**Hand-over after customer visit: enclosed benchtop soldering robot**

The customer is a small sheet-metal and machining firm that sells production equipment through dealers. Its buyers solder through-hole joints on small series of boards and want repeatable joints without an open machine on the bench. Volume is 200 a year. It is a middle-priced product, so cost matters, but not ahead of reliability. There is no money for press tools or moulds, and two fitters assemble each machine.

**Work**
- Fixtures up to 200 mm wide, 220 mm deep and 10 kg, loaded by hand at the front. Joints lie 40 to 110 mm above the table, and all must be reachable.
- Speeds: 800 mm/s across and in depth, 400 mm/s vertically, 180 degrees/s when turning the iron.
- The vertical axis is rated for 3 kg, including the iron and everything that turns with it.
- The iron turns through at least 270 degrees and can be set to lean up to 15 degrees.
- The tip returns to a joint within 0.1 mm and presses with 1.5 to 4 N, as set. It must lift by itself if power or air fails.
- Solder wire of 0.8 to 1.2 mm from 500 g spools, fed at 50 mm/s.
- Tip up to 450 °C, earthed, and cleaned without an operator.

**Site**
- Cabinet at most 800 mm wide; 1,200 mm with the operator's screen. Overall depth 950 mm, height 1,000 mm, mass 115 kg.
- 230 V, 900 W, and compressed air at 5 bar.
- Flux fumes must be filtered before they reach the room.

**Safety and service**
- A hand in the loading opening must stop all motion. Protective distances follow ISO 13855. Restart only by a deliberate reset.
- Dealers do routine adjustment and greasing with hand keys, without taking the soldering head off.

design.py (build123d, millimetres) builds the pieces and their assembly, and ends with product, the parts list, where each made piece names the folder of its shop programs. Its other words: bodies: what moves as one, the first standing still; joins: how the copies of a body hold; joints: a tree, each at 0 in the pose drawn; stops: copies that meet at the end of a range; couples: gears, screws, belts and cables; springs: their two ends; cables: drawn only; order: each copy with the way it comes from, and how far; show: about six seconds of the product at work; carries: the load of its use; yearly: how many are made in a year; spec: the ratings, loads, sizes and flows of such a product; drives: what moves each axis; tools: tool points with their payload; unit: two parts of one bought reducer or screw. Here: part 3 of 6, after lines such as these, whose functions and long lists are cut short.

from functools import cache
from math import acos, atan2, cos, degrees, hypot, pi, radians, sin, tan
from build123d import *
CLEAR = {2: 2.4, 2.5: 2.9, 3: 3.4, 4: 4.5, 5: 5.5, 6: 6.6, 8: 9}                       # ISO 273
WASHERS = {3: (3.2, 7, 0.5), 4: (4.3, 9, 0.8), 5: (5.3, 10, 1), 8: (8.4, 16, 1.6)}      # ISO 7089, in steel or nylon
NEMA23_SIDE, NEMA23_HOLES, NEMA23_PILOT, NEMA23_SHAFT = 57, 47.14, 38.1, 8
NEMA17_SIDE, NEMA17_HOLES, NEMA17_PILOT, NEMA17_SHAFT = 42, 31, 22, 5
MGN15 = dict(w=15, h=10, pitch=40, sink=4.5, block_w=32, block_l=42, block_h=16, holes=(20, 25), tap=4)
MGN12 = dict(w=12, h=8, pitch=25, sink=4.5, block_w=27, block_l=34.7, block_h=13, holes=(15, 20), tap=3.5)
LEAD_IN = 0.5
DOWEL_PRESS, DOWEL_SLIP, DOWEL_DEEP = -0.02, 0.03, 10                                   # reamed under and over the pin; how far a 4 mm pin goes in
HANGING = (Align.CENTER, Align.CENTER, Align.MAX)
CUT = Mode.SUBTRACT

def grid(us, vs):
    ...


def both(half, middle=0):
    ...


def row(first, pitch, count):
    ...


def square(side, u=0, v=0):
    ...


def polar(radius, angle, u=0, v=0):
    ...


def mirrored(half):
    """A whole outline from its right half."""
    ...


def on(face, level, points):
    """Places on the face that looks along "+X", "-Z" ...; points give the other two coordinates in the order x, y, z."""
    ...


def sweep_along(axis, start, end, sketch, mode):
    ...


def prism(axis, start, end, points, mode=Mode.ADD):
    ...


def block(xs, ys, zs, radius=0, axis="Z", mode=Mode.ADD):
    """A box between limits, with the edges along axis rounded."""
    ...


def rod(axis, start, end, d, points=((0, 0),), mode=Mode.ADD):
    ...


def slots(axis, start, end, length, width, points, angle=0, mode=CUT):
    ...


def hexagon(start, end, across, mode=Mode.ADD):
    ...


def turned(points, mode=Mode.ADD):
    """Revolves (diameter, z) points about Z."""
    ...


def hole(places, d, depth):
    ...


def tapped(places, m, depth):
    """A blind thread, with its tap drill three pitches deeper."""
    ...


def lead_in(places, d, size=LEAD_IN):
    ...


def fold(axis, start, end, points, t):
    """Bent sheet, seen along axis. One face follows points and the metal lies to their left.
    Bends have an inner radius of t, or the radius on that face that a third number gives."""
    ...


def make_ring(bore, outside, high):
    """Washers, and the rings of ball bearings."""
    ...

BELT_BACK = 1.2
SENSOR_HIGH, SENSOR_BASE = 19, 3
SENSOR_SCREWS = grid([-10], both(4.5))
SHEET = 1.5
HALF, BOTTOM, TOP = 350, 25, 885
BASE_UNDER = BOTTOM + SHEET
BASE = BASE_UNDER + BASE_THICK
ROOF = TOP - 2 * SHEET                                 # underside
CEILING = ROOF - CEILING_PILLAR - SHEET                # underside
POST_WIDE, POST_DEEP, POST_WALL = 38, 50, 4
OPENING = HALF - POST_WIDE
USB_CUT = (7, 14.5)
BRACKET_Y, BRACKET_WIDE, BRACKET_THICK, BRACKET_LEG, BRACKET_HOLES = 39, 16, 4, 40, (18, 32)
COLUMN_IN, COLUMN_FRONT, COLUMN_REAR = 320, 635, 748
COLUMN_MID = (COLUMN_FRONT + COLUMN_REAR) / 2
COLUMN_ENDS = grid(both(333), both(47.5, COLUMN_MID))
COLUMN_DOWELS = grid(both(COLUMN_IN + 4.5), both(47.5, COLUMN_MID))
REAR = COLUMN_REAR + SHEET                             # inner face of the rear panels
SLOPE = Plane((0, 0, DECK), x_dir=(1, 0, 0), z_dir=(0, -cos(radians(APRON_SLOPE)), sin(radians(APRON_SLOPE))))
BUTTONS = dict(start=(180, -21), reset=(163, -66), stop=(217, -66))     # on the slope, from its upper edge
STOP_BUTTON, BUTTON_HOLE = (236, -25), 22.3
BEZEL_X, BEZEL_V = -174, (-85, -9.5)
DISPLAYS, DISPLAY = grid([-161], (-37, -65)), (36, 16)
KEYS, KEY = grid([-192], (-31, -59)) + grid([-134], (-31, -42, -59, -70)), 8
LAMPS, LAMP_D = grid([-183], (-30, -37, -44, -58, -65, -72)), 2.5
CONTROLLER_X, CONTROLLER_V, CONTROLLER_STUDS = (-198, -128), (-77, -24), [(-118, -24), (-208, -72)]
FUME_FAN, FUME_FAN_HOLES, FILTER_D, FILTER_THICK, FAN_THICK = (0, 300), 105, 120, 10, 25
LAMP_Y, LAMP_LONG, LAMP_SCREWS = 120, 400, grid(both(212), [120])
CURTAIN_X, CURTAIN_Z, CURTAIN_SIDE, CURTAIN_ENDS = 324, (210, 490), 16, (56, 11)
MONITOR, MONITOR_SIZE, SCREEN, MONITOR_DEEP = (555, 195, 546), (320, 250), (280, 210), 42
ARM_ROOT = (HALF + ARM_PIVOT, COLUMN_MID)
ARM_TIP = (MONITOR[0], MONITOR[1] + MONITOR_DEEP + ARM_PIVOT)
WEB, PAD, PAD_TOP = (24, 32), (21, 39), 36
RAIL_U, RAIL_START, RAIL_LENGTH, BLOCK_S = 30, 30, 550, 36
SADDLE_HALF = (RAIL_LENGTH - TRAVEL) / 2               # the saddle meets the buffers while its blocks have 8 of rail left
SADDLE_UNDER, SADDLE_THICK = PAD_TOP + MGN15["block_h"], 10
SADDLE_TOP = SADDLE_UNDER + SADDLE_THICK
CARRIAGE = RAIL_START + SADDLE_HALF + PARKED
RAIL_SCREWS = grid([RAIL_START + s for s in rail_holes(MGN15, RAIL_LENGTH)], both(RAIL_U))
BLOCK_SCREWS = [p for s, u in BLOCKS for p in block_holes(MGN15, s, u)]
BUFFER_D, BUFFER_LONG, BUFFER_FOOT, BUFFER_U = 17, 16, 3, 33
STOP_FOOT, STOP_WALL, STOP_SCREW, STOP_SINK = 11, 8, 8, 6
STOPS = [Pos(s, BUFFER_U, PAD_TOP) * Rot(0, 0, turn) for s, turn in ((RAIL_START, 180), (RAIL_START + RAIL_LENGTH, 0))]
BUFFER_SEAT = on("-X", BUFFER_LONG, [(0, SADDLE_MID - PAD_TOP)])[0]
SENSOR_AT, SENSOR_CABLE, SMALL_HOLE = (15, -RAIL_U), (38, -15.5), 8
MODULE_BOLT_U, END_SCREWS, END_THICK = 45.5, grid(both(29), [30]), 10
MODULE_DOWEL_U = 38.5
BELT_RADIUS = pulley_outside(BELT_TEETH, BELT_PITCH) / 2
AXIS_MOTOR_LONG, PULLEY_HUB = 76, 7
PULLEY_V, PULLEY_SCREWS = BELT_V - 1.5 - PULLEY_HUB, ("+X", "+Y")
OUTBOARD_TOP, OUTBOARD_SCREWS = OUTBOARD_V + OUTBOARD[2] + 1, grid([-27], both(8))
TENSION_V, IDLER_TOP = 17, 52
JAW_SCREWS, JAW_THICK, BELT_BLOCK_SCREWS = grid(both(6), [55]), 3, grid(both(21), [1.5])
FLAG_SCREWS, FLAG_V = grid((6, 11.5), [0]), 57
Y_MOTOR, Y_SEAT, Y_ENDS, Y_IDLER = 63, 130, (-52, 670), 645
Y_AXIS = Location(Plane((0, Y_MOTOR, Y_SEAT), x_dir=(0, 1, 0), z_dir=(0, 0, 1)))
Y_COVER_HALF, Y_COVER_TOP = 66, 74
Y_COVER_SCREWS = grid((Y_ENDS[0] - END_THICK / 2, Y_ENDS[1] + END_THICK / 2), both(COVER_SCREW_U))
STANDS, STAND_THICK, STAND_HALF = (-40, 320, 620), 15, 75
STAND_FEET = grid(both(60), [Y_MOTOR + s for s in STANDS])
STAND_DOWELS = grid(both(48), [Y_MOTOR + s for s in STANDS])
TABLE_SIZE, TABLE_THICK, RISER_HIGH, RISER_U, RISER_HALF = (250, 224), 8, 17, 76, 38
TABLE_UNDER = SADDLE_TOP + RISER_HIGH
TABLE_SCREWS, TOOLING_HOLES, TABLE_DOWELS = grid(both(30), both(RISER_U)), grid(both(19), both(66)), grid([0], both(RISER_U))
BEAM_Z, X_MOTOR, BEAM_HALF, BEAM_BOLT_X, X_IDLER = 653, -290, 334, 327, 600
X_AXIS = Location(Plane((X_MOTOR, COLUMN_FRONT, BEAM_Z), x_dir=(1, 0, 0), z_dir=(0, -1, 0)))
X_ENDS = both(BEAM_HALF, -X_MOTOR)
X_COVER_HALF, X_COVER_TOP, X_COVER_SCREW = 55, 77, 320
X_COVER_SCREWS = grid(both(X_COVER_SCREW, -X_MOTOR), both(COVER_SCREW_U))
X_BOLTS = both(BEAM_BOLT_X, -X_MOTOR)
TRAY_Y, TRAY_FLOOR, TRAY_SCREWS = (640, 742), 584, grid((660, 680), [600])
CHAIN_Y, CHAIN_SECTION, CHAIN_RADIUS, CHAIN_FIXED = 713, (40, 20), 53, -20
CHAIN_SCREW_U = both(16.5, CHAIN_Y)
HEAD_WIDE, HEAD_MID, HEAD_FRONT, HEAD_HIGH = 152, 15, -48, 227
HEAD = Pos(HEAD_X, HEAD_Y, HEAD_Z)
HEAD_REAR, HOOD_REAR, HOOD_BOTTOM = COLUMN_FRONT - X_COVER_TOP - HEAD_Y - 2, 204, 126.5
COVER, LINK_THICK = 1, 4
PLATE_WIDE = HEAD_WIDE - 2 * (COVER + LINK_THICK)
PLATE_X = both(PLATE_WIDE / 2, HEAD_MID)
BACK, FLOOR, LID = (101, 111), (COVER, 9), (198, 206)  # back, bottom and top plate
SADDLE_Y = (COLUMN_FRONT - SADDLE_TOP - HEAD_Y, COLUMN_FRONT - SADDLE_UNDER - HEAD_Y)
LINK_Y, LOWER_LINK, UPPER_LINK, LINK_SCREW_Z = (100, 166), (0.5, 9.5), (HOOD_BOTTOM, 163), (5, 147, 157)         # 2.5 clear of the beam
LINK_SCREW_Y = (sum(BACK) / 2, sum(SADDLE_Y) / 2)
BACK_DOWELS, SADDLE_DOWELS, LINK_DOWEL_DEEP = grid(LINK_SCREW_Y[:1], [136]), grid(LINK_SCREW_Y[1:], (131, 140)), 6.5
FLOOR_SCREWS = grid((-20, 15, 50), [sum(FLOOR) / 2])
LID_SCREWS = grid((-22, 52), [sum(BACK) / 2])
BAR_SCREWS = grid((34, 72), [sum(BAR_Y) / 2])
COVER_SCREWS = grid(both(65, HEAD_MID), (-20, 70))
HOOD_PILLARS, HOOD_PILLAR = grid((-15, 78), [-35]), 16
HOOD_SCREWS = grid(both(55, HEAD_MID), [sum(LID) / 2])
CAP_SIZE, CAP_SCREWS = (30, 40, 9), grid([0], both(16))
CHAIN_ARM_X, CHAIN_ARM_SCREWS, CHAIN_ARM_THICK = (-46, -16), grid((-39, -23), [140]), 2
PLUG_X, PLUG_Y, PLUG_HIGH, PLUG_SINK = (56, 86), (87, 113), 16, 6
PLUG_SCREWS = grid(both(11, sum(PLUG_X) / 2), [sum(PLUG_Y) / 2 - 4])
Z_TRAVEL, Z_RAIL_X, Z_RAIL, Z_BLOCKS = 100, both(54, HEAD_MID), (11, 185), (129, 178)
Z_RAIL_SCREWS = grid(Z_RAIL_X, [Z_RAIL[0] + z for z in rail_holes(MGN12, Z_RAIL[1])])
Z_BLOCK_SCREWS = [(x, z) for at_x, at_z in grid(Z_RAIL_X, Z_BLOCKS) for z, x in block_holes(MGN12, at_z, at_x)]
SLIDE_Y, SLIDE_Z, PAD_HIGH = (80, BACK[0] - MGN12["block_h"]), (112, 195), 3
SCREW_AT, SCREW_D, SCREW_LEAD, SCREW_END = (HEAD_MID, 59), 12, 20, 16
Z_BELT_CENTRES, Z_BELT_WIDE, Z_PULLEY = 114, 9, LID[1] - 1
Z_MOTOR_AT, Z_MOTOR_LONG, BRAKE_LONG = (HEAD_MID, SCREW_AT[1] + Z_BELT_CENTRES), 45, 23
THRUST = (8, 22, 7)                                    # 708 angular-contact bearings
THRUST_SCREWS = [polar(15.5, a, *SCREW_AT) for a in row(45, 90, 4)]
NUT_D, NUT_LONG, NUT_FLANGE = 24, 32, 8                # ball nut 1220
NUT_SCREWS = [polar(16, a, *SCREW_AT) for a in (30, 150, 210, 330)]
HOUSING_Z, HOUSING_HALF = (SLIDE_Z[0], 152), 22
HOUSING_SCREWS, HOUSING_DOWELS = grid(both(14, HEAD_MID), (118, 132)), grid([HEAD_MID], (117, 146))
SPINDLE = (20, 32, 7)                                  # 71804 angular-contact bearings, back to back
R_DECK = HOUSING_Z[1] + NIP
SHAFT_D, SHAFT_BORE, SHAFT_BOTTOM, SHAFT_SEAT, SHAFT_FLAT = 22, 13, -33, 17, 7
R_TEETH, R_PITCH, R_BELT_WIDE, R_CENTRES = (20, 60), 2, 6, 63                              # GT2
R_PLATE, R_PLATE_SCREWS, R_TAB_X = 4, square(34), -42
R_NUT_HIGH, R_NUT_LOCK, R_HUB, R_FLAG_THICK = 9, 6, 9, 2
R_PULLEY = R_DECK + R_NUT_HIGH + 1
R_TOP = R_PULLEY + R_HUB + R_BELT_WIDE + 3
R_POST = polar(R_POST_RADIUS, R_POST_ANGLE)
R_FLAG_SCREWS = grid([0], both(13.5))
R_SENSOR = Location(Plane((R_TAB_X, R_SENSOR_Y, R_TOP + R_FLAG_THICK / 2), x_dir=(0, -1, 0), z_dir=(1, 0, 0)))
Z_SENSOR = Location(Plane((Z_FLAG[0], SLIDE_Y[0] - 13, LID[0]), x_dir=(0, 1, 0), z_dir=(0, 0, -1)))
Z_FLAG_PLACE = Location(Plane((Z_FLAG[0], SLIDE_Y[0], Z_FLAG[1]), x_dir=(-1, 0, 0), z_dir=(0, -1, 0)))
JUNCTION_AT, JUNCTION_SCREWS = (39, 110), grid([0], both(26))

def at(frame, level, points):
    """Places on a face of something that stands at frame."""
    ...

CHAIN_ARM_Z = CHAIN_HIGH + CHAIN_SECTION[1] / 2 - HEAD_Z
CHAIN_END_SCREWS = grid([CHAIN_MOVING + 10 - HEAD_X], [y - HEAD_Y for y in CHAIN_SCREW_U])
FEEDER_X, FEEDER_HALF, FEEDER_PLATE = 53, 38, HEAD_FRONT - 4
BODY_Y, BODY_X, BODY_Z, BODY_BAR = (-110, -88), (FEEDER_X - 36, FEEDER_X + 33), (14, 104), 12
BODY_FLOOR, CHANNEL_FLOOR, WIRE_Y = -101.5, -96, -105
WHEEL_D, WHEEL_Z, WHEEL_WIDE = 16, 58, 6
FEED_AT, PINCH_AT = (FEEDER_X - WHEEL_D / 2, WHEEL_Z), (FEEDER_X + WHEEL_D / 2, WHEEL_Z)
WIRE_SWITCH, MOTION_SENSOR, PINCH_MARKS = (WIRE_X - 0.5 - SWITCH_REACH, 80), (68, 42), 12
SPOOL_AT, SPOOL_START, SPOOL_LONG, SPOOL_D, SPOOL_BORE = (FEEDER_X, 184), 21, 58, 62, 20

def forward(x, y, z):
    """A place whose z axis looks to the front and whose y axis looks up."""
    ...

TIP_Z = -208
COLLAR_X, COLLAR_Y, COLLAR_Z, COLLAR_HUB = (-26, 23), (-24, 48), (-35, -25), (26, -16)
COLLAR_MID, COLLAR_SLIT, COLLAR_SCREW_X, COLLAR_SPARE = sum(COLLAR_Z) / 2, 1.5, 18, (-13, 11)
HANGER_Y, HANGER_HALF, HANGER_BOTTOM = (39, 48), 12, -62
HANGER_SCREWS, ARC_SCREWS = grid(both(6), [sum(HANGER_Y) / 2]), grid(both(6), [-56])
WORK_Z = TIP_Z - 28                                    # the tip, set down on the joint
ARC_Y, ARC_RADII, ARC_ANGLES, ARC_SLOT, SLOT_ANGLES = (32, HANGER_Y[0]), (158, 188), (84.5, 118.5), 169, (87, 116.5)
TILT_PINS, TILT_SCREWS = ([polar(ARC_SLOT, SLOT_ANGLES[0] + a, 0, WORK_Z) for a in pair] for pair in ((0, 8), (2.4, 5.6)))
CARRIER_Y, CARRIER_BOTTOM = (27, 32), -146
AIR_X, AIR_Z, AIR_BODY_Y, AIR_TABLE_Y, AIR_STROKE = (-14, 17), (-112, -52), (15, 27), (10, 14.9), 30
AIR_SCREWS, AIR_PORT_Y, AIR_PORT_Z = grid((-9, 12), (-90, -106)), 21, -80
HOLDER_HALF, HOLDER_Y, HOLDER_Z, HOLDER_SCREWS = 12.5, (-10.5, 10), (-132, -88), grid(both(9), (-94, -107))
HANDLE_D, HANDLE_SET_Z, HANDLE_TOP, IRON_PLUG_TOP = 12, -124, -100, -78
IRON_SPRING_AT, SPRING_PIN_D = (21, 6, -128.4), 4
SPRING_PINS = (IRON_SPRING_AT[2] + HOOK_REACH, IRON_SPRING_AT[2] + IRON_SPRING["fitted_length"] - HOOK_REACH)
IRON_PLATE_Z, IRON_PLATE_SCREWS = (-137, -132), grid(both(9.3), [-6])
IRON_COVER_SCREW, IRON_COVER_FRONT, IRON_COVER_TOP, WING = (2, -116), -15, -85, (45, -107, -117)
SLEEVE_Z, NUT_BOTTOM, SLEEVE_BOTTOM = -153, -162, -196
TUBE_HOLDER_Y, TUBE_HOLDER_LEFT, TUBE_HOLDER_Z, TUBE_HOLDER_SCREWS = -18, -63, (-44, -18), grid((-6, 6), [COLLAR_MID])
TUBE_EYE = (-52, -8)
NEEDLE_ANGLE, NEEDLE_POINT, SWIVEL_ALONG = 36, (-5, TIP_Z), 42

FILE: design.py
NEEDLE = Location(Plane((NEEDLE_POINT[0], 0, NEEDLE_POINT[1]), x_dir=(0, 1, 0), z_dir=(-cos(radians(NEEDLE_ANGLE)), 0, sin(radians(NEEDLE_ANGLE)))))
ROD_X, ROD_D, ROD_Z, ARM_X, ARM_Z, ARM_SCREW_X = -42, 5, (-166, -127), (-54, -18), (-143, -129), -23
SWIVELS = [(ROD_X, -159), polar(SWIVEL_ALONG, 180 - NEEDLE_ANGLE, *NEEDLE_POINT)]
SWIVEL_Y, LINK_SHEET = (-8, 7), 2
LEVER_AT, LEVER_LONG, LEVER_ANGLE = (-33, -134), 21, 143
BLOW_AT, BLOW_Y, BLOW_TILT = (31, -124), 20, 25
BLOW = Pos(BLOW_AT[0], BLOW_Y, BLOW_AT[1]) * Rot(0, BLOW_TILT, 0)
BLOW_SCREWS = grid(both(7), [0])


def make_r_collar():
    front = COLLAR_Y[0]
    with BuildPart() as collar:
        block(COLLAR_X, COLLAR_Y, COLLAR_Z, 1.5)
        rod("Z", COLLAR_Z[1], COLLAR_HUB[1], COLLAR_HUB[0])
        rod("Z", SHAFT_BOTTOM, COLLAR_HUB[1], SHAFT_D, mode=CUT)
        rod("Z", COLLAR_Z[0], SHAFT_BOTTOM, 17, mode=CUT)
        lead_in(on("+Z", COLLAR_HUB[1], [(0, 0)]), SHAFT_D)
        block((0, COLLAR_X[1]), both(COLLAR_SLIT / 2), (COLLAR_Z[0], COLLAR_HUB[1]), mode=CUT)
        hole(on("-Y", front, [(COLLAR_SCREW_X, COLLAR_MID)]), CLEAR[4], -front)
        tapped(on("-Y", 0, [(COLLAR_SCREW_X, COLLAR_MID)]), 4, 13)
        tapped(on("-Y", front, grid(COLLAR_SPARE, [COLLAR_MID])) + on("-X", COLLAR_X[0], TUBE_HOLDER_SCREWS), 3, 7)
        hole(on("-Y", front, [(0, COLLAR_MID)]), 3, -front)
        hole(on("+Z", COLLAR_Z[1], HANGER_SCREWS), CLEAR[4], COLLAR_Z[1] - COLLAR_Z[0])
    return collar.part


def make_tube_holder():
    side, (bottom, top) = COLLAR_X[0], TUBE_HOLDER_Z
    with BuildPart() as holder:
        fold("Z", bottom + 2 * SHEET, top, [(TUBE_HOLDER_LEFT, TUBE_HOLDER_Y), (side, TUBE_HOLDER_Y), (side, 12)], SHEET)
        fold("X", TUBE_HOLDER_LEFT, side - 3.5, [(TUBE_HOLDER_Y, top), (TUBE_HOLDER_Y, bottom), (0, bottom)], SHEET)
        hole(on("+X", side, TUBE_HOLDER_SCREWS), CLEAR[3], SHEET)
        hole(on("-Y", TUBE_HOLDER_Y, grid((-55, -38), [-27])), 2, SHEET)
        hole(on("-Z", bottom, [TUBE_EYE]), SMALL_HOLE, SHEET)
    return holder.part


def make_hanger():
    with BuildPart() as hanger:
        block(both(HANGER_HALF), HANGER_Y, (HANGER_BOTTOM, COLLAR_Z[0]))
        tapped(on("+Z", COLLAR_Z[0], HANGER_SCREWS), 4, 10)
        hole(on("+Y", HANGER_Y[1], ARC_SCREWS), CLEAR[4], HANGER_Y[1] - HANGER_Y[0])
    return hanger.part


def make_arc_bracket():
    """Centred on the set-down tip, so that tilting the iron leaves it on the R axis; two pins fit its slot."""
    with BuildPart() as arc:
        with BuildSketch() as shape:
            with Locations((0, WORK_Z)):
                Circle(ARC_RADII[1])
                Circle(ARC_RADII[0], mode=CUT)
            Polygon((0, WORK_Z), *(polar(250, a, 0, WORK_Z) for a in ARC_ANGLES), align=None, mode=Mode.INTERSECT)
            fillet(shape.vertices(), 4)
            with BuildLine(mode=Mode.PRIVATE) as track:
                CenterArc((0, WORK_Z), ARC_SLOT, SLOT_ANGLES[0], SLOT_ANGLES[1] - SLOT_ANGLES[0])
            SlotArc(track.edge(), 5 + DOWEL_SLIP, mode=CUT)
        sweep_along("Y", *ARC_Y, shape.sketch, Mode.ADD)
        hole(on("+Y", ARC_Y[1], ARC_SCREWS), 4, ARC_Y[1] - ARC_Y[0])
    return arc.part


def make_iron_carrier():
    thick, (x, z), (left, edge), top = CARRIER_Y[1] - CARRIER_Y[0], BLOW_AT, AIR_X, AIR_Z[1]
    ear, wide = IRON_SPRING_AT[0] + 4.5, left - 5.5
    with BuildPart() as carrier:
        prism("Y", *CARRIER_Y, [(wide, top, 2), (ear, top, 2), (ear, top - 9, 2), (edge, top - 9, 4.5), (edge, z + 10, 4.5), (x + 12, z + 10, 2), (x + 12, z - 9, 2), (edge, z - 9, 4.5),
                                (edge, CARRIER_BOTTOM, 2), (left, CARRIER_BOTTOM, 2), (left, top - 34, 4.5), (wide, top - 22, 2)])
        hole(on("+Y", CARRIER_Y[1], TILT_SCREWS), 4, thick)
        hole(on("+Y", CARRIER_Y[1], TILT_PINS), 5 + DOWEL_PRESS, thick)
        hole(on("+Y", CARRIER_Y[1], [(IRON_SPRING_AT[0], SPRING_PINS[1])]), 3, thick)
        hole(on("+Y", CARRIER_Y[1], AIR_SCREWS), CLEAR[3], thick)
        hole([BLOW * place for place in on("+Y", CARRIER_Y[1] - BLOW_Y, BLOW_SCREWS)], CLEAR[2.5], thick)
    return carrier.part


def air_guide(play, z, mode):
    mid, y = sum(AIR_X) / 2, AIR_BODY_Y[0]
    prism("Z", *z, [(mid + x, v) for x, v in mirrored([(3 + play, y - 0.2), (3 + play, y + 1), (5 + play, y + 3 + play)])], mode)


def make_air_slide():
    with BuildPart() as body:
        block(AIR_X, AIR_BODY_Y, AIR_Z)
        air_guide(0.05, (AIR_Z[0] + 3, AIR_Z[1] - 3), CUT)
        hole(on("+Y", AIR_BODY_Y[1], AIR_SCREWS), 3, 7)
        hole(on("-X", AIR_X[0], [(AIR_PORT_Y, AIR_PORT_Z)]) + on("+X", AIR_X[1], [(AIR_PORT_Y, AIR_PORT_Z)]), 5, 4)
    return body.part


def make_air_table():
    with BuildPart() as table:
        block(AIR_X, AIR_TABLE_Y, AIR_Z, 2, "Y")
        air_guide(0, (AIR_Z[0] + 3 + AIR_STROKE, AIR_Z[1] - 3), Mode.ADD)
        hole(on("-Y", AIR_TABLE_Y[0], HOLDER_SCREWS + grid((-6, 9), (-57, -66, -75))), 3, AIR_TABLE_Y[1] - AIR_TABLE_Y[0])
    return table.part


def make_air_elbow():
    """M5 push-in elbow for 4 mm tube, whose exhaust throttle sets how fast the spring lifts the iron: its stud points to -z, its socket to +y."""
    with BuildPart() as elbow:
        rod("Z", -3.5, 0, 5)
        hexagon(0, 4, 8)
        rod("Z", 4, 12, 8)
        rod("Y", 0, 10, 9, [(0, 9)])
        hole(on("+Y", 10, [(0, 9)]), 4.1, 8)
        hexagon(10, 14, 1.5, CUT)                      # socket of the throttle screw
    return elbow.part


def make_speed_valve():
    """M5 exhaust throttle, lying like the elbow: it sets how fast the iron comes down."""
    with BuildPart() as valve:
        rod("Z", -3.5, 0, 5)
        block(both(5.5), (-28, 6), (0, 16), 2, "Y")
        rod("Y", 6, 12, 8, [(0, 10)])
        hole(on("+Y", 12, [(0, 10)]), 4.1, 8)
        rod("Y", -34, -28, 6, [(0, 8)])
    return valve.part


def make_iron_holder():
    y, z = IRON_COVER_SCREW
    with BuildPart() as holder:
        block(both(HOLDER_HALF), HOLDER_Y, HOLDER_Z)
        rod("Z", *HOLDER_Z, HANDLE_D + 0.1, mode=CUT)
        hole(on("-Y", HOLDER_Y[0], HOLDER_SCREWS), CLEAR[3], HOLDER_Y[1] - HOLDER_Y[0])
        hole(on("-Y", HOLDER_Y[0], [(0, HANDLE_SET_Z)]), 3, -HOLDER_Y[0])
        hole(on("-X", -HOLDER_HALF, [(y, z)]), 2.5, HOLDER_HALF)
        tapped(on("-Z", HOLDER_Z[0], IRON_PLATE_SCREWS), 2.5, 7)
        tapped(on("+X", HOLDER_HALF, [(IRON_SPRING_AT[1], SPRING_PINS[0])]), 3, 6)
    return holder.part


def make_iron_plate():
    with BuildPart() as plate:
        block((ARM_SCREW_X - 4.5, 21), (IRON_COVER_FRONT - 1, HOLDER_Y[1]), IRON_PLATE_Z, 3)
        rod("Z", *IRON_PLATE_Z, HANDLE_D + 0.2, mode=CUT)
        hole(on("-Z", IRON_PLATE_Z[0], IRON_PLATE_SCREWS), CLEAR[2.5], 5)
        hole(on("-Z", IRON_PLATE_Z[0], [(ARM_SCREW_X, 0)]), CLEAR[3], 5)
    return plate.part


def make_iron_cover():
    side, front, (wing, wing_low, knee), bottom = HOLDER_HALF + COVER, IRON_COVER_FRONT, WING, HOLDER_Z[0] + 0.5
    with BuildPart() as cover:
        prism("Y", front, front + COVER, [(0, bottom), (side - 2, bottom), (side - 2, knee + 7), (side + 1, knee + 7), (side + 1, knee), (wing - 5, wing_low - 1), (wing - 2, wing_low), (wing - 2, IRON_COVER_TOP), (0, IRON_COVER_TOP)])
        fold("Z", bottom, IRON_COVER_TOP, [(-side, HOLDER_Y[1] - 1), (-side, front), (5, front)], COVER)
        fold("Z", wing_low, IRON_COVER_TOP, [(wing - 10, front), (wing, front), (wing, HOLDER_Y[1] + 2)], COVER)
        slots("Y", front, front + COVER, *IRON_VENT, grid([0], row(-96, -4.5, 8)) + grid([31], IRON_WING_VENTS))
        slots("X", wing - COVER, wing, *IRON_VENT, grid([1], IRON_WING_VENTS))
        hole(on("-X", -side, [IRON_COVER_SCREW]), CLEAR[2.5], COVER)
    return cover.part


IRON_VENT, IRON_WING_VENTS = (9, 1.5), (-96, -100.5)


def make_iron_handle():
    """Induction heater: M14 x 1 for the sleeve, the coil below it."""
    with BuildPart() as handle:
        turned([(0, HANDLE_TOP), (HANDLE_D, HANDLE_TOP), (HANDLE_D, IRON_PLATE_Z[0]), (14, IRON_PLATE_Z[0]), (14, SLEEVE_Z - 4), (11, SLEEVE_Z - 4), (11, SLEEVE_BOTTOM + 4),
                (6.1, SLEEVE_BOTTOM + 4), (6.1, SLEEVE_BOTTOM + 24), (0, SLEEVE_BOTTOM + 24)])
    return handle.part


def make_iron_plug():
    """Keyed plug for heater, thermocouple and earth"""
    with BuildPart() as plug:
        turned([(0, HANDLE_TOP), (HANDLE_D - 1, HANDLE_TOP), (HANDLE_D - 1, IRON_PLUG_TOP, 1), (0, IRON_PLUG_TOP)])
    return plug.part


def make_coil_spring(spring):
    return make_ring(spring["outer"] - 2 * spring["wire"], spring["outer"], spring["fitted_length"])


def make_iron_sleeve():
    with BuildPart() as sleeve:
        turned([(8.2, SLEEVE_BOTTOM), (12.5, SLEEVE_BOTTOM), (15, SLEEVE_BOTTOM + 2), (15, NUT_BOTTOM), (17, NUT_BOTTOM), (18, NUT_BOTTOM + LEAD_IN), (18, SLEEVE_Z - LEAD_IN), (17, SLEEVE_Z),
                (14, SLEEVE_Z), (14, SLEEVE_Z - 6), (13, SLEEVE_Z - 6), (13, SLEEVE_BOTTOM + 2), (8.2, SLEEVE_BOTTOM + 2)])
    return sleeve.part


def make_iron_tip():
    with BuildPart() as tip:
        turned([(0, TIP_Z), (2.4, TIP_Z), (8, TIP_Z + 6), (8, SLEEVE_BOTTOM + 2), (10.5, SLEEVE_BOTTOM + 2), (10.5, SLEEVE_BOTTOM + 4), (6, SLEEVE_BOTTOM + 4), (6, SLEEVE_BOTTOM + 21.5),
                (5, SLEEVE_BOTTOM + 22), (0, SLEEVE_BOTTOM + 22)])
    return tip.part


def make_needle_arm():
    (left, end), (bottom, top), step = ARM_X, ARM_Z, ARM_SCREW_X - 5
    with BuildPart() as arm:
        prism("Y", -5, 5, [(left, bottom), (end, bottom), (end, IRON_PLATE_Z[0]), (step, IRON_PLATE_Z[0]), (step, top), (left, top)])
        rod("Z", bottom, top, ROD_D + 0.1, [(ROD_X, 0)], CUT)
        rod("Z", bottom, IRON_PLATE_Z[0], 3, [(ARM_SCREW_X, 0)], CUT)
        hole(on("-X", left, [(0, LEVER_AT[1])]), 3, ROD_X - left)
        hole(on("-Y", -5, [LEVER_AT]), 3, 10)
    return arm.part


ROD_SHOULDER = ARM_Z[1] - ROD_Z[0]


def rod_section():
    long = ROD_Z[1] - ROD_Z[0]
    return [(0, 0), (ROD_D - 1, 0), (ROD_D, LEAD_IN), (ROD_D, ROD_SHOULDER), (7, ROD_SHOULDER), (7, long - LEAD_IN), (6, long), (0, long)]


def make_needle_rod():
    """Turns aside for a tip change; its head keeps the height, and the thumb screw's point finds the cross hole again"""
    with BuildPart() as part:
        turned(rod_section())
        hole(on("-X", -ROD_D / 2, [(0, LEVER_AT[1] - ROD_Z[0])]), 2, ROD_D)
    return part.part


def make_swivel():
    """The link is screwed to its face at z = 0; a set screw at the far end grips what passes through it."""
    long = SWIVEL_Y[1] - SWIVEL_Y[0]
    with BuildPart() as swivel:
        turned([(3, 0), (9, 0), (10, LEAD_IN), (10, long - LEAD_IN), (9, long), (3, long)])
        hole(on("+X", 5, [(0, -SWIVEL_Y[0])]), ROD_D + 0.1, 10)
    return swivel.part


def make_flat_link(centres):
    with BuildPart() as link:
        slots("Z", 0, LINK_SHEET, centres + 8, 8, [(centres / 2, 0)], mode=Mode.ADD)
        hole(on("+Z", LINK_SHEET, grid((0, centres), [0])), CLEAR[3], LINK_SHEET)
    return link.part


LINK_LONG = hypot(SWIVELS[1][0] - SWIVELS[0][0], SWIVELS[1][1] - SWIVELS[0][1])
LINK_ANGLE = degrees(atan2(SWIVELS[1][1] - SWIVELS[0][1], SWIVELS[1][0] - SWIVELS[0][0]))
NEEDLE_HUB, NEEDLE_HOLDER_END = (20, 35), 63           # from the wire's point


def make_needle_holder():
    """M4 for the needle; the PTFE feed tube screws into the M3 thread in its head."""
    seat, end = NEEDLE_HUB[1], NEEDLE_HOLDER_END
    with BuildPart() as holder:
        turned([(1.5, seat - 7), (3, seat - 7), (4, seat - 6.5), (4, seat - 1.6), (3, seat - 1.6), (3, seat), (ROD_D, seat), (ROD_D, end - 14), (7, end - 13), (7, end - 1), (5, end), (3, end),
                (3, end - 6), (2.5, end - 6), (2.5, end - 8), (1.5, end - 8.3)])
    return holder.part


def make_needle():
    start, seat = NEEDLE_HUB
    with BuildPart() as needle:
        turned([(1.3, 3), (1.7, 3), (1.7, start), (5.5, start + 1), (5.5, start + 3), (4.6, start + 4), (4.6, seat - 9), (6, seat - 8), (6, seat), (4, seat), (4, seat - 7.5), (1.3, seat - 8.5)])
    return needle.part


def make_thumb_screw():
    with BuildPart() as screw:
        turned([(0, -12), (0.6, -12), (3, -10.8), (3, 0), (7, 0), (7, 6, 0.8), (0, 6)])
    return screw.part


def make_blow_block():
    rear = CARRIER_Y[0] - BLOW_Y
    with BuildPart() as part:
        block(both(10), (-rear, rear), both(9))
        rod("Z", -9, 9, 8.1, mode=CUT)
        hole(on("-Y", -rear, [(0, 0)]), 3, rear)
        tapped(on("+Y", rear, BLOW_SCREWS), 2.5, 7)
    return part.part


BLOW_TOP, BLOW_END, JET_SEAT = 12, -44, 2.6
JET_D, JET_WALL, JET_LEGS, JET_RADIUS, JET_BEND = 2.5, 0.5, (34, 9), 7.5, 55
JET = BLOW * Pos(0, 0, BLOW_END + 6 - JET_LEGS[0]) * Rot(0, 0, -73)


def make_blow_nozzle():
    """M5 for the air fitting; the jet tube is set in its end with high-temperature cement."""
    with BuildPart() as nozzle:
        turned([(JET_SEAT, BLOW_END), (4, BLOW_END), (9, BLOW_END + 1.5), (14, -36), (14, -9), (8, -9), (8, BLOW_TOP - LEAD_IN), (7, BLOW_TOP), (5, BLOW_TOP), (5, BLOW_TOP - 6), (4.2, BLOW_TOP - 6),
                (4.2, BLOW_END + 7), (JET_SEAT, BLOW_END + 6.5)])
    return nozzle.part


def make_jet_tube():
    """Leads the air past the sleeve and turns it onto the raised tip's tinned end; its corner is the origin"""
    x, z = polar(JET_LEGS[1], JET_BEND - 90)
    with BuildPart() as tube:
        with BuildLine() as path:
            FilletPolyline((0, 0, JET_LEGS[0]), (0, 0, 0), (x, 0, z), radius=JET_RADIUS)
        with BuildSketch(Plane.XY.offset(JET_LEGS[0])):
            Circle(JET_D / 2)
            Circle(JET_D / 2 - JET_WALL, mode=CUT)
        sweep(path=path.line)
    return tube.part


def make_air_fitting():
    """M5 straight push-in fitting for 4 mm tube."""
    with BuildPart() as fitting:
        rod("Z", -3.5, 0, 5)
        hexagon(0, 5, 8)
        rod("Z", 5, 14, 8)
        hole(on("+Z", 14, [(0, 0)]), 4.1, 10)
        hole(on("+Z", 14, [(0, 0)]), 2.5, 17.5)
    return fitting.part


# ================================================================ electrics and air under the deck
# A unit stands on the base plate at (x, y); its ears reach out along x, or along y if it is turned.
EAR, EAR_THICK = 10, 2
UNITS = {"Heater generator": ((140, 150, 90), [(-215, 185, 0)]),
         "Computer": ((140, 180, 55), [(-215, 385, 0)]),
         "Motion card": ((140, 100, 30), [(-215, 555, 0)]),
         "Motor supply": ((215, 115, 30), [(228, 232, 90)]),
         "Logic supply": ((97, 99, 30), [(222, 640, 0)]),
         "Stepper driver": ((100, 30, 76), [(228, y, 0) for y in row(385, 42, 5)]),
         "Safety relay": ((90, 45, 70), [(118, 690, 90)]),
         "Contactor": ((58, 45, 60), [(143.5, y, 90) for y in (255, 170)]),
         "Air valve": ((50, 18, 32), [(122, y, 0) for y in (40, 75)])}
DUCT, DUCTS, DUCT_SCREWS = (25, 480, 40), [(-104, 360), (104, 360)], grid([0], both(200))
BOARD_AT, BOARD_SIZE, BOARD_THICK, BOARD_PILLAR = (-215, 682), (110, 80), 1.6, 10
BOARD_HOLES = grid(both(BOARD_SIZE[0] / 2 - 5), both(BOARD_SIZE[1] / 2 - 5))
BOARD_PILLARS = [(BOARD_AT[0] + x, BOARD_AT[1] + y) for x, y in BOARD_HOLES]
PLUG_ROWS = {-33: ("y sensor", "controller", "valves"), -21: ("panel buttons", "lamp", "emitter"), 21: ("x sensor", "fume fan", "brake", "head"), 33: ("left fan", "right fan", "computer")}
PLUGS = {name: ((k - (len(names) - 1) / 2) * 84 / len(names), y) for y, names in PLUG_ROWS.items() for k, name in enumerate(names)} | {"supply": (48, 0), "card": (-47, 0), "safety relay": (15, 0)}
EARTH_SCREWS, LUG_THICK, LUG_LONG = [(262, 722), (262, 704), (-200, 70), (158, 612)], 0.8, 14           # for the inlet, the straps of rear panel and apron, and the iron
REAR_EARTH, APRON_EARTH = (262, BASE + 30), (-232, -25)
BASE_FANS, BASE_FAN, BASE_FAN_HOLES = [(-115, 105), (-215, 110)], 80, 71.5
INLET, INLET_CUT, INLET_SCREWS = (215, 115), (48, 28), 30
SERVICE_X, SERVICE_Z, SERVICE_Y = (92, 125, 155), (110, 138), REAR + SHEET + 26             # filter regulator, dump valve and precision regulator, outside the rear panel
SERVICE_SCREWS, DUMP_CABLE, AIR_INLETS = grid(both(10, SERVICE_X[1]), [SERVICE_Z[0] - 7]), (SERVICE_X[1], SERVICE_Z[1] + 9), [(152, 56), (172, 76)]


def unit_screws(name):
    size, places = UNITS[name]
    return [polar(reach, turn, x, y) for x, y, turn in places for reach in both(size[0] / 2 + EAR / 2)]


def unit_places(name):
    return [Pos(x, y, BASE) * Rot(0, 0, turn) for x, y, turn in UNITS[name][1]]


DUCT_FIXINGS = [(x + dx, y + dy) for x, y in DUCTS for dx, dy in DUCT_SCREWS]
UNIT_SCREWS = [p for name in UNITS for p in unit_screws(name)] + DUCT_FIXINGS

def make_unit(name):
    """A bought unit: its case, with its terminals or ports as one strip on top and its brackets as two ears"""
    long, wide, high = UNITS[name][0]
    with BuildPart() as unit:
        block(both(long / 2), both(wide / 2), (0, high), 2)
        block(both(long / 2 + EAR), both(min(wide / 2 - 2, 20)), (0, EAR_THICK), 2)
        block(both(long / 2 - 8), (wide / 2 - 14, wide / 2 - 4), (high, high + TERMINAL))
        if wide > 60:
            slots("Z", high - 1, high, wide - 45, 4, grid(row(20 - long / 2, 10, int(long / 10) - 3), [-8]), 90)
        hole(on("+Z", EAR_THICK, grid(both(long / 2 + EAR / 2), [0])), CLEAR[4], EAR_THICK)
    return unit.part


TERMINAL = 10


def make_duct():
    wide, long, high = DUCT
    with BuildPart() as duct:
        block(both(wide / 2), both(long / 2), (0, high))
        block(both(wide / 2 - 1.5), both(long / 2), (EAR_THICK, high), mode=CUT)
        with Locations(*grid([0], row(10 - long / 2, 20, long // 20))):
            with Locations((0, 0, high)):
                Box(wide, 8, high - 10, align=HANGING, mode=CUT)
        hole(on("+Z", EAR_THICK, DUCT_SCREWS), CLEAR[4], EAR_THICK)
    return duct.part


def make_interface_board():
    with BuildPart() as board:
        block(both(BOARD_SIZE[0] / 2), both(BOARD_SIZE[1] / 2), (0, BOARD_THICK))
        hole(on("+Z", BOARD_THICK, BOARD_HOLES), 3.2, BOARD_THICK)
    return board.part


@cache
def make_fan(side, holes, bore=CLEAR[4]):
    with BuildPart() as fan:
        block(both(side / 2), both(side / 2), (0, FAN_THICK), 4)
        rod("Z", 0, FAN_THICK, side - 4, mode=CUT)
        rod("Z", 0, FAN_THICK - 2, 0.4 * side)
        with PolarLocations(side / 4, 4, start_angle=45):
            Box(side / 2, 3, 2, align=(Align.CENTER, Align.CENTER, Align.MIN))
        with PolarLocations(0.31 * side, 7):
            with Locations(Pos(0, 0, 13) * Rot(35, 0, 0)):
                Box(0.27 * side, 0.2 * side, 1.2)
        hole(on("+Z", FAN_THICK, square(holes)), bore, FAN_THICK)
    return fan.part


def make_filter():
    """Goes up through the ceiling against the fan, and is changed from below; its porous mat is drawn solid"""
    with BuildPart() as cassette:
        block(both(FILTER_D / 2 + 4), both(FILTER_D / 2 + 4), (-SHEET, 0), 6)
        rod("Z", 0, FILTER_THICK, FILTER_D)
        rod("Z", FILTER_THICK - 2, FILTER_THICK, FILTER_D - 6, mode=CUT)
        slots("Z", -SHEET, 0, 38, 6, grid(both(21), row(-35, 10, 8)))
        hole(on("+Z", 0, square(FUME_FAN_HOLES)), CLEAR[3], SHEET)
    return cassette.part


def make_lamp():
    with BuildPart() as lamp:
        block(both(LAMP_SCREWS[1][0] + 8), both(12), (0, 10), 3)
        hole(on("-Z", 0, [(x, 0) for x, y in LAMP_SCREWS]), 3, 8)
    return lamp.part


def make_mains_inlet():
    """IEC 60320 C14 with fuse, switch and filter; the panel's outer face is z = 0."""
    wide, high = INLET_CUT
    with BuildPart() as inlet:
        block(both(INLET_SCREWS + 5), both(high / 2 + 2), (0, 3), 3)
        block(both(wide / 2 - 0.2), both(high / 2 - 0.2), (-45, 0), 2)
        prism("Z", -14, 3, [(x + 9, y) for x, y in mirrored([(12, -8), (12, 3), (7, 8)])], CUT)
        block((-21, -9), both(9), (3, 6), 1)
        hole(on("+Z", 3, grid(both(INLET_SCREWS), [0])), CLEAR[3], 3)
    return inlet.part


def make_earth_lug():
    with BuildPart() as lug:
        slots("Z", 0, LUG_THICK, LUG_LONG, 8, [(4 - LUG_LONG / 2, 0)], mode=Mode.ADD)
        rod("X", -LUG_LONG, -6, 4, [(0, 2.2)])
        rod("Z", 0, LUG_THICK, 4.3, mode=CUT)
    return lug.part


def make_air_regulator():
    """The service unit on its bracket: filter regulator with bowl, knob and gauge, dump valve with its coil, and the iron's own regulator"""
    (first, dump, last), (low, high), y, panel = SERVICE_X, SERVICE_Z, SERVICE_Y, REAR + SHEET
    with BuildPart() as unit:
        block(both(16, dump), (panel, panel + 2), (low - 12, high), 2, "Y")
        block(both(13, dump), (panel, y + 16), SERVICE_Z)
        block(both(11, dump), both(12, y), (high, high + 22), 2)
        block(both(20, first), both(20, y), SERVICE_Z, 4)
        block(both(17, last), both(17, y), SERVICE_Z, 4)
        rod("Z", low - 50, low, 30, [(first, y)])
        rod("Z", low - 58, low - 50, 8, [(first, y)])
        rod("Z", high, high + 28, 26, [(first, y), (last, y)])
        rod("Y", y, y + 28, 24, grid((first, last), [(low + high) / 2]))
        rod("X", first - 32, first, 12, [(y, (low + high) / 2)])
        hole(on("-X", first - 32, [(y, (low + high) / 2)]), 6.1, 14)
        hole(on("-Y", panel, SERVICE_SCREWS), CLEAR[3], 2)
    return unit.part


def make_air_inlet():
    with BuildPart() as union:
        hexagon(0, 5, 17)
        rod("Z", 5, 10, 12)
        rod("Z", -20, 0, 14)
        rod("Z", -20, 10, 6.1, mode=CUT)
    return union.part


# ---------------------------------------------------------------- controls; the panel's outer face is z = 0
@cache
def make_button_body(thread, bezel, long):
    with BuildPart() as body:
        turned([(0, -long), (thread - 3, -long), (thread - 3, -14), (thread, -14), (thread, 0), (bezel, 0), (bezel, 1), (bezel - 2, 2), (bezel - 6, 2), (bezel - 6, -1), (0, -1)])
    return body.part


@cache
def make_button_cap(bezel):
    with BuildPart() as cap:
        turned([(0, -1), (bezel - 6, -1), (bezel - 6, 2.3, 0.5), (0, 2.3)])
    return cap.part


def make_mushroom():
    with BuildPart() as head:
        turned([(0, -1), (19, -1), (19, 2), (27, 2), (27, 10), (34, 12), (34, 21, 1.5), (0, 22)])
    return head.part


def make_pendant_socket():
    with BuildPart() as socket:
        turned([(0, -22), (19, -22), (19, 0), (22, 0), (22, 1), (21, 1.5), (0, 1.5)])
        block(both(2.6), both(6.3), (-9, 2), mode=CUT)                               # USB A
    return socket.part


def make_usb_socket():
    wide, high = USB_CUT
    with BuildPart() as socket:
        block(both(wide / 2), both(high / 2), (-18, 0), 1.6)
        block(both(wide / 2 + 0.5), both(high / 2 + 0.5), (0, 0.6), 1.6)
        block(both(2.55), both(6.25), (-9, 1), mode=CUT)                             # USB A
    return socket.part


def make_rocker():
    with BuildPart() as switch:
        block(both(3.9), both(2.4), (-17.1, -11))
        block(both(9.5), both(6.35), (-11, 0))
        block(both(10.5), both(7.5), (0, 2), 1)
        prism("Y", -5, 5, [(-8.3, 2), (8.3, 2), (8.3, 5), (-8.3, 3)])
    return switch.part


def make_controller():
    """Two-display temperature controller; displays, keys and lamps reach through the apron to the bezel."""
    with BuildPart() as controller:
        block((CONTROLLER_X[0] - 2, CONTROLLER_X[1] + 2), (CONTROLLER_V[0] - 2, CONTROLLER_V[1] + 2), (-60, -SHEET), 2)
        for x, v in CONTROLLER_STUDS:
            slots("Z", -SHEET - 2, -SHEET, 22, 10, [(x + (6 if x < BEZEL_X else -6), v)], mode=Mode.ADD)
        hole(on("+Z", -SHEET, CONTROLLER_STUDS), CLEAR[3], 2)
        with BuildSketch(Plane.XY.offset(-SHEET)):
            with Locations(*DISPLAYS):
                Rectangle(DISPLAY[0] - 0.6, DISPLAY[1] - 0.6)
            with Locations(*LAMPS):
                Circle(LAMP_D / 2 - 0.2)
        extrude(amount=SHEET + 0.6)
        with BuildSketch(Plane.XY.offset(-SHEET)):
            with Locations(*KEYS):
                RectangleRounded(KEY - 0.8, KEY - 0.8, 1)
        extrude(amount=SHEET + 1.6)
    return controller.part


# ================================================================ where the copies stand
HERE = Location()
Y_CARRIAGE, X_CARRIAGE = Y_AXIS * Pos(CARRIAGE, 0, 0), X_AXIS * Pos(CARRIAGE, 0, 0)
AXES = {"y": (Y_AXIS, Y_CARRIAGE, Y_ENDS, Y_IDLER, "table"), "x": (X_AXIS, X_CARRIAGE, X_ENDS, X_IDLER, "head")}
MODULES, CARRIAGES = (Y_AXIS, X_AXIS), (Y_CARRIAGE, X_CARRIAGE)
IDLERS = (Y_AXIS * Pos(Y_IDLER, 0, 0), X_AXIS * Pos(X_IDLER, 0, 0))
AXIS_MOTORS = [m * Pos(0, 0, WEB[0]) * Rot(0, 0, turn) for m, turn in zip(MODULES, (0, 90))]
PULLEYS = [m * Pos(0, 0, PULLEY_V) for m in MODULES]
FLAG_ON_SADDLE = Location(Plane((-SADDLE_HALF, -RAIL_U, FLAG_V), x_dir=(0, -1, 0), z_dir=(-1, 0, 0)))
FLAGS = [c * FLAG_ON_SADDLE for c in CARRIAGES] + [HEAD * Z_FLAG_PLACE]
SENSORS = [m * Pos(*SENSOR_AT, PAD_TOP) for m in MODULES] + [HEAD * Z_SENSOR, HEAD * R_SENSOR]
SCREW_AXIS = HEAD * Pos(*SCREW_AT, 0)
Z_MOTOR = HEAD * Pos(*Z_MOTOR_AT, LID[0])
Z_PULLEYS = [HEAD * Pos(*p, Z_PULLEY) for p in (Z_MOTOR_AT, SCREW_AT)]
R_MOTOR = HEAD * Pos(R_CENTRES, 0, R_DECK)
R_PULLEYS = [HEAD * Pos(R_CENTRES, 0, R_PULLEY + R_HUB - PULLEY_HUB), HEAD * Pos(0, 0, R_PULLEY)]
FEED_MOTOR = HEAD * forward(FEED_AT[0], BODY_Y[1], WHEEL_Z)
FEED_WHEEL, PINCH_WHEEL = (HEAD * forward(x, WIRE_Y, z) for x, z in (FEED_AT, PINCH_AT))
SPOOL = HEAD * forward(SPOOL_AT[0], FEEDER_PLATE, SPOOL_AT[1])
WIRE_SENSORS = [HEAD * forward(x, BODY_FLOOR, z) for x, z in (WIRE_SWITCH, MOTION_SENSOR)]
Z_RAILS = [HEAD * Location(Plane((x, BACK[0], 0), x_dir=(0, 0, 1), z_dir=(0, -1, 0))) for x in Z_RAIL_X]
SWIVEL_PLACES = [HEAD * Location(Plane((x, SWIVEL_Y[0], z), x_dir=way, z_dir=(0, 1, 0))) for (x, z), way in zip(SWIVELS, ((0, 0, 1), NEEDLE.z_axis.direction))]
BRACKETS = [Location(Plane((side * OPENING, BRACKET_Y, z), x_dir=(-side, 0, 0), z_dir=(0, 0, up))) for z, up in ((BASE, 1), (ROOF, -1)) for side in (-1, 1)]
MOUNTS = [Pos(HALF, COLUMN_MID, MONITOR[2]) * Rot(0, 0, -90), Pos(MONITOR[0], MONITOR[1] + MONITOR_DEEP, MONITOR[2])]
ARM = Pos(*ARM_ROOT, MONITOR[2]) * Rot(0, 0, degrees(atan2(ARM_TIP[1] - ARM_ROOT[1], ARM_TIP[0] - ARM_ROOT[0])))
CURTAINS = [Pos(side * CURTAIN_X, POST_DEEP + CURTAIN_SIDE / 2, 0) * Rot(0, 0, 90 + 90 * side) for side in (-1, 1)]
PANEL = Location(SLOPE)
PANEL_BUTTONS = [PANEL * Pos(*p) for p in (*BUTTONS.values(), STOP_BUTTON)]
FANS = [forward(x, REAR, z) for x, z in BASE_FANS]
EARTHS = [*(Pos(*p, BASE) for p in EARTH_SCREWS), forward(REAR_EARTH[0], REAR, REAR_EARTH[1]), PANEL * Location(Plane((*APRON_EARTH, -SHEET), x_dir=(0, 1, 0), z_dir=(0, 0, -1)))]
FILTER = Pos(*FUME_FAN, CEILING)
LOWER_LINKS = [HEAD * Pos(PLATE_X[0] - LINK_THICK, 0, 0), HEAD * Pos(PLATE_X[1] + LINK_THICK, 0, sum(LOWER_LINK)) * Rot(0, 180, 0)]


def rearward(x, y, z):
    return Location(Plane((x, y, z), x_dir=(-1, 0, 0), z_dir=(0, 1, 0)))


# ---------------------------------------------------------------- fasteners: each group is (piece, places, body)
FASTENERS = {}


def fasten(group, piece, places, frame=HERE, body="frame"):
    FASTENERS[group] = (piece, [frame * place for place in places], body)


def sides(level, points, outward=True):
    """Places at x = -level and x = +level, looking out or in."""
    return on("-X" if outward else "+X", -level, points) + on("+X" if outward else "-X", level, points)


fasten("base dowels", "Dowel 4x16", on("+Z", BASE - 9, COLUMN_DOWELS + STAND_DOWELS))
for a, s in (("front", STANDS[0]), ("rear", STANDS[-1])):
    fasten(a + " stand dowel", "Dowel 4x16", on("+Z", -DOWEL_DEEP, [(s, MODULE_DOWEL_U)]), Y_AXIS)
for a, s in zip(("left", "right"), X_BOLTS):
    fasten(a + " column dowel", "Dowel 4x16", on("+Z", -DOWEL_DEEP, [(s, MODULE_DOWEL_U)]), X_AXIS)
fasten("stands", "Cap screw M6x20", on("-Z", BASE_UNDER, STAND_FEET))
fasten("columns", "Cap screw M8x25", on("-Z", BASE_UNDER, COLUMN_ENDS))
fasten("y channel", "Cap screw M6x40", on("+Z", WEB[1], grid(STANDS, both(MODULE_BOLT_U))), Y_AXIS)
fasten("x channel", "Cap screw M6x40", on("+Z", WEB[1], grid(X_BOLTS, both(MODULE_BOLT_U))), X_AXIS)
for a, (module, carriage, ends, idler, rider) in AXES.items():
    for end, screws in ((" near rails", RAIL_SCREWS[:14]), (" far rails", RAIL_SCREWS[14:])):
        fasten(a + end, "Cap screw M3x12", on("+Z", PAD_TOP + MGN15["h"] - MGN15["sink"], screws), module)
    fasten(a + " stops", "Cap screw M6x12", [stop * Pos(STOP_SCREW, 0, STOP_FOOT - STOP_SINK) for stop in STOPS], module)
    fasten(a + " buffers", "Cap screw M4x10", [stop * BUFFER_SEAT * Pos(0, 0, BUFFER_FOOT) for stop in STOPS], module)
    fasten(a + " outboard", "Cap screw M4x35", on("+Z", OUTBOARD_TOP, OUTBOARD_SCREWS), module)
    fasten(a + " motor", "Cap screw M4x12", on("-Z", WEB[0] - 5, square(NEMA23_HOLES)), module)
    fasten(a + " pulley", "Set screw M3x4", [on(face, NEMA23_SHAFT / 2 + out, [(0, PULLEY_V + PULLEY_HUB / 2)])[0] for face, out in zip(PULLEY_SCREWS, (3.5, 4))], module, a + " rotor")
    fasten(a + " idler washer", "Washer M5", [Pos(idler, 0, WEB[1])], module)
    fasten(a + " idler", "Cap screw M5x40", [Pos(idler, 0, IDLER_TOP)], module)
    fasten(a + " sensor", "Cap screw M2.5x8", at(Pos(*SENSOR_AT, PAD_TOP), SENSOR_BASE, SENSOR_SCREWS), module)
    fasten(a + " ends", "Countersunk screw M4x20", on("-X", ends[0] - END_THICK, END_SCREWS) + on("+X", ends[1] + END_THICK, END_SCREWS), module)
    fasten(a + " tension", "Cap screw M4x25", on("+X", ends[1] + END_THICK, [(0, TENSION_V)]), module)
    fasten(a + " jaw", "Cap screw M3x12", on("+Y", BELT_RADIUS + BELT_BACK + JAW_THICK, JAW_SCREWS), carriage, rider)
    fasten(a + " saddle", "Cap screw M3x10", on("+Z", SADDLE_TOP - 3.5, BLOCK_SCREWS), carriage, rider)
    fasten(a + " belt block", "Cap screw M4x12", on("+Z", SADDLE_TOP - 4.5, BELT_BLOCK_SCREWS), carriage, rider)
    fasten(a + " flag", "Cap screw M2.5x6", at(FLAG_ON_SADDLE, 1, FLAG_SCREWS), carriage, rider)
fasten("y cover", "Countersunk screw M3x10", on("+Z", Y_COVER_TOP, Y_COVER_SCREWS), Y_AXIS)
fasten("x cover", "Countersunk screw M3x10", on("+Z", X_COVER_TOP, X_COVER_SCREWS), X_AXIS)
fasten("table dowels", "Dowel 5x32", on("+Z", SADDLE_UNDER + 2, TABLE_DOWELS), Y_CARRIAGE, "table")
fasten("table", "Cap screw M4x30", on("+Z", TABLE_UNDER + TABLE_THICK - 4.5, TABLE_SCREWS), Y_CARRIAGE, "table")

HEAD_CENTRE = HEAD * Pos(HEAD_MID, 0, 0)
for a, points in (("saddle", SADDLE_DOWELS), ("head", BACK_DOWELS)):
    fasten(a + " dowels", "Dowel 3x10", sides(PLATE_WIDE / 2 - LINK_DOWEL_DEEP, points), HEAD_CENTRE, "head")
for a, ys, zs in (("lower", LINK_SCREW_Y[1:], LINK_SCREW_Z[:1]), ("upper", LINK_SCREW_Y[1:], LINK_SCREW_Z[1:]), ("head", LINK_SCREW_Y[:1], LINK_SCREW_Z)):
    fasten(a + " links", "Button screw M4x12", sides(PLATE_WIDE / 2 + LINK_THICK, grid(ys, zs)), HEAD_CENTRE, "head")
for end, high in (("z low rails", False), ("z high rails", True)):
    fasten(end, "Cap screw M3x10", on("-Y", BACK[0] - MGN12["h"] + MGN12["sink"], [(x, z) for x, z in Z_RAIL_SCREWS if (z > SLIDE_Z[0] - 5) == high]), HEAD, "head")
fasten("head floor", "Countersunk screw M3x16", on("+Y", BACK[1], [(x, z + 1) for x, z in FLOOR_SCREWS]), HEAD, "head")
fasten("head top", "Cap screw M4x16", on("+Z", LID[1], LID_SCREWS), HEAD, "head")
fasten("bar below", "Cap screw M3x12", on("-Z", FLOOR[0] + 3.5, BAR_SCREWS), HEAD, "head")
fasten("bar above", "Cap screw M3x16", on("+Z", LID[1], BAR_SCREWS), HEAD, "head")
fasten("thrust housing", "Cap screw M3x16", on("+Z", LID[1], THRUST_SCREWS), HEAD, "head")
fasten("z motor", "Cap screw M4x20", on("-Z", LID[0] - 5, square(NEMA23_HOLES, *Z_MOTOR_AT)), HEAD, "head")
fasten("z motor washers", "Washer M4", on("+Z", LID[1], square(NEMA23_HOLES, *Z_MOTOR_AT)), HEAD, "head")
fasten("z motor nuts", "Locknut M4", on("+Z", LID[1] + WASHERS[4][2], square(NEMA23_HOLES, *Z_MOTOR_AT)), HEAD, "head")
fasten("z motor pulley", "Set screw M3x4", on("+X", NEMA23_SHAFT / 2 + 3.5, [(0, PULLEY_HUB / 2)]), Z_PULLEYS[0], "z rotor")
fasten("z screw pulley", "Set screw M3x4", on("+X", THRUST[0] / 2 + 3.5, [(0, PULLEY_HUB / 2)]), Z_PULLEYS[1], "ball screw")
fasten("z sensor", "Cap screw M2.5x8", at(Z_SENSOR, SENSOR_BASE, SENSOR_SCREWS), HEAD, "head")
fasten("junction", "Cap screw M3x8", at(Pos(*JUNCTION_AT, LID[1]), 2, JUNCTION_SCREWS), HEAD, "head")
fasten("head plug", "Cap screw M3x16", on("+Z", LID[1] + PLUG_HIGH - PLUG_SINK, PLUG_SCREWS), HEAD, "head")
fasten("head cover", "Button screw M3x6", on("-Z", 0, COVER_SCREWS), HEAD, "head")
fasten("hood pillars", "Pillar M3x16", on("+Z", LID[1], HOOD_PILLARS), HEAD, "head")
fasten("hood pins", "Shoulder screw 4x5", on("+Z", LID[1] + HOOD_PILLAR, HOOD_PILLARS), HEAD, "head")
fasten("hood", "Button screw M3x6", on("+Y", HOOD_REAR, HOOD_SCREWS), HEAD, "head")
fasten("cable cap", "Button screw M3x6", on("-Z", HEAD_HIGH - COVER, CAP_SCREWS), HEAD, "head")
fasten("chain arm", "Button screw M4x10", on("+Y", SADDLE_Y[1] + CHAIN_ARM_THICK, CHAIN_ARM_SCREWS), HEAD, "head")
fasten("chain moving", "Button screw M3x5", on("+Z", CHAIN_ARM_Z + CHAIN_ARM_THICK, CHAIN_END_SCREWS), HEAD, "head")
fasten("tray nuts", "Clinch nut M3", on("-Z", TRAY_FLOOR, grid([CHAIN_FIXED + 10], CHAIN_SCREW_U)))
fasten("chain fixed", "Button screw M3x6", on("+Z", TRAY_FLOOR + SHEET + 3, grid([CHAIN_FIXED + 10], CHAIN_SCREW_U)))
fasten("tray", "Button screw M4x8", sides(COLUMN_IN - SHEET, TRAY_SCREWS, False))

fasten("housing dowels", "Dowel 3x12", on("+Y", SLIDE_Y[0] - 5, HOUSING_DOWELS), HEAD, "slide")
fasten("r housing", "Cap screw M4x16", on("+Y", SLIDE_Y[1], HOUSING_SCREWS), HEAD, "slide")
fasten("z slide", "Cap screw M3x8", on("-Y", SLIDE_Y[0] + 3, Z_BLOCK_SCREWS), HEAD, "slide")
fasten("ball nut", "Cap screw M3x16", on("+Z", HOUSING_Z[1] + NUT_FLANGE, NUT_SCREWS), HEAD, "slide")
fasten("z flag", "Cap screw M2.5x6", at(Z_FLAG_PLACE, 1, FLAG_SCREWS), HEAD, "slide")
fasten("r plate", "Cap screw M3x10", on("+Z", R_DECK + R_PLATE, R_PLATE_SCREWS), HEAD, "slide")
fasten("r motor", "Button screw M3x8", at(R_MOTOR, R_PLATE, square(NEMA17_HOLES)), body="slide")
fasten("r sensor", "Cap screw M2.5x6", at(R_SENSOR, SENSOR_BASE, SENSOR_SCREWS), HEAD, "slide")
fasten("r post", "Shoulder screw 5x30", on("+Z", R_DECK + R_PLATE, [R_POST]), HEAD, "slide")
fasten("ring nut", "Set screw M3x4", on("-Y", -SPINDLE[0] / 2 - 4, [(0, R_DECK + R_NUT_LOCK)]), HEAD, "spindle")
fasten("r motor pulley", "Set screw M3x4", on("+X", NEMA17_SHAFT / 2 + 3.5, [(0, PULLEY_HUB / 2)]), R_PULLEYS[0], "r rotor")
fasten("r pulley", "Set screw M3x4", on("+X", SHAFT_SEAT / 2 + 3.5, [(0, R_HUB / 2)]), R_PULLEYS[1], "spindle")
fasten("r flag", "Cap screw M2.5x6", on("+Z", R_TOP + R_FLAG_THICK, R_FLAG_SCREWS), HEAD, "spindle")

fasten("collar", "Cap screw M4x35", on("-Y", COLLAR_Y[0], [(COLLAR_SCREW_X, COLLAR_MID)]), HEAD, "spindle")
fasten("collar key", "Set screw M3x12", on("-Y", 0.5 - SHAFT_D / 2 - 12, [(0, COLLAR_MID)]), HEAD, "spindle")
fasten("tube holder", "Button screw M3x6", on("-X", COLLAR_X[0] - SHEET, TUBE_HOLDER_SCREWS), HEAD, "spindle")
fasten("hanger", "Button screw M4x16", on("+Z", COLLAR_Z[1], HANGER_SCREWS), HEAD, "spindle")
fasten("arc washers", "Washer M4", on("+Y", HANGER_Y[1], ARC_SCREWS), HEAD, "spindle")
fasten("arc", "Button screw M4x16", on("+Y", HANGER_Y[1] + WASHERS[4][2], ARC_SCREWS), HEAD, "spindle")
fasten("tilt pins", "Dowel 5x10", on("+Y", CARRIER_Y[0] + 0.5, TILT_PINS), HEAD, "spindle")
fasten("tilt washers", "Washer M4", on("+Y", ARC_Y[1], TILT_SCREWS), HEAD, "spindle")
fasten("tilt", "Cap screw M4x12", on("+Y", ARC_Y[1] + WASHERS[4][2], TILT_SCREWS), HEAD, "spindle")
fasten("upper spring pin", f"Shoulder screw {SPRING_PIN_D}x25", on("-Y", CARRIER_Y[0], [(IRON_SPRING_AT[0], SPRING_PINS[1])]), HEAD, "spindle")
fasten("lower spring pin", f"Shoulder screw {SPRING_PIN_D}x16", on("+X", HOLDER_HALF, [(IRON_SPRING_AT[1], SPRING_PINS[0])]), HEAD, "iron")
fasten("air slide", "Cap screw M3x10", on("+Y", CARRIER_Y[1], AIR_SCREWS), HEAD, "spindle")
fasten("blow block", "Cap screw M2.5x10", on("+Y", CARRIER_Y[1] - BLOW_Y, BLOW_SCREWS), HEAD * BLOW, "spindle")
fasten("blow nozzle", "Set screw M3x3", on("-Y", -7, [(0, 0)]), HEAD * BLOW, "spindle")
fasten("iron holder", "Cap screw M3x25", on("-Y", HOLDER_Y[0], HOLDER_SCREWS), HEAD, "iron")
fasten("iron handle", "Set screw M3x4", on("-Y", -HANDLE_D / 2 - 4, [(0, HANDLE_SET_Z)]), HEAD, "iron")
fasten("iron plate", "Cap screw M2.5x10", on("-Z", IRON_PLATE_Z[0], IRON_PLATE_SCREWS), HEAD, "iron")
fasten("iron cover", "Cap screw M2.5x6", on("-X", -HOLDER_HALF - COVER, [IRON_COVER_SCREW]), HEAD, "iron")
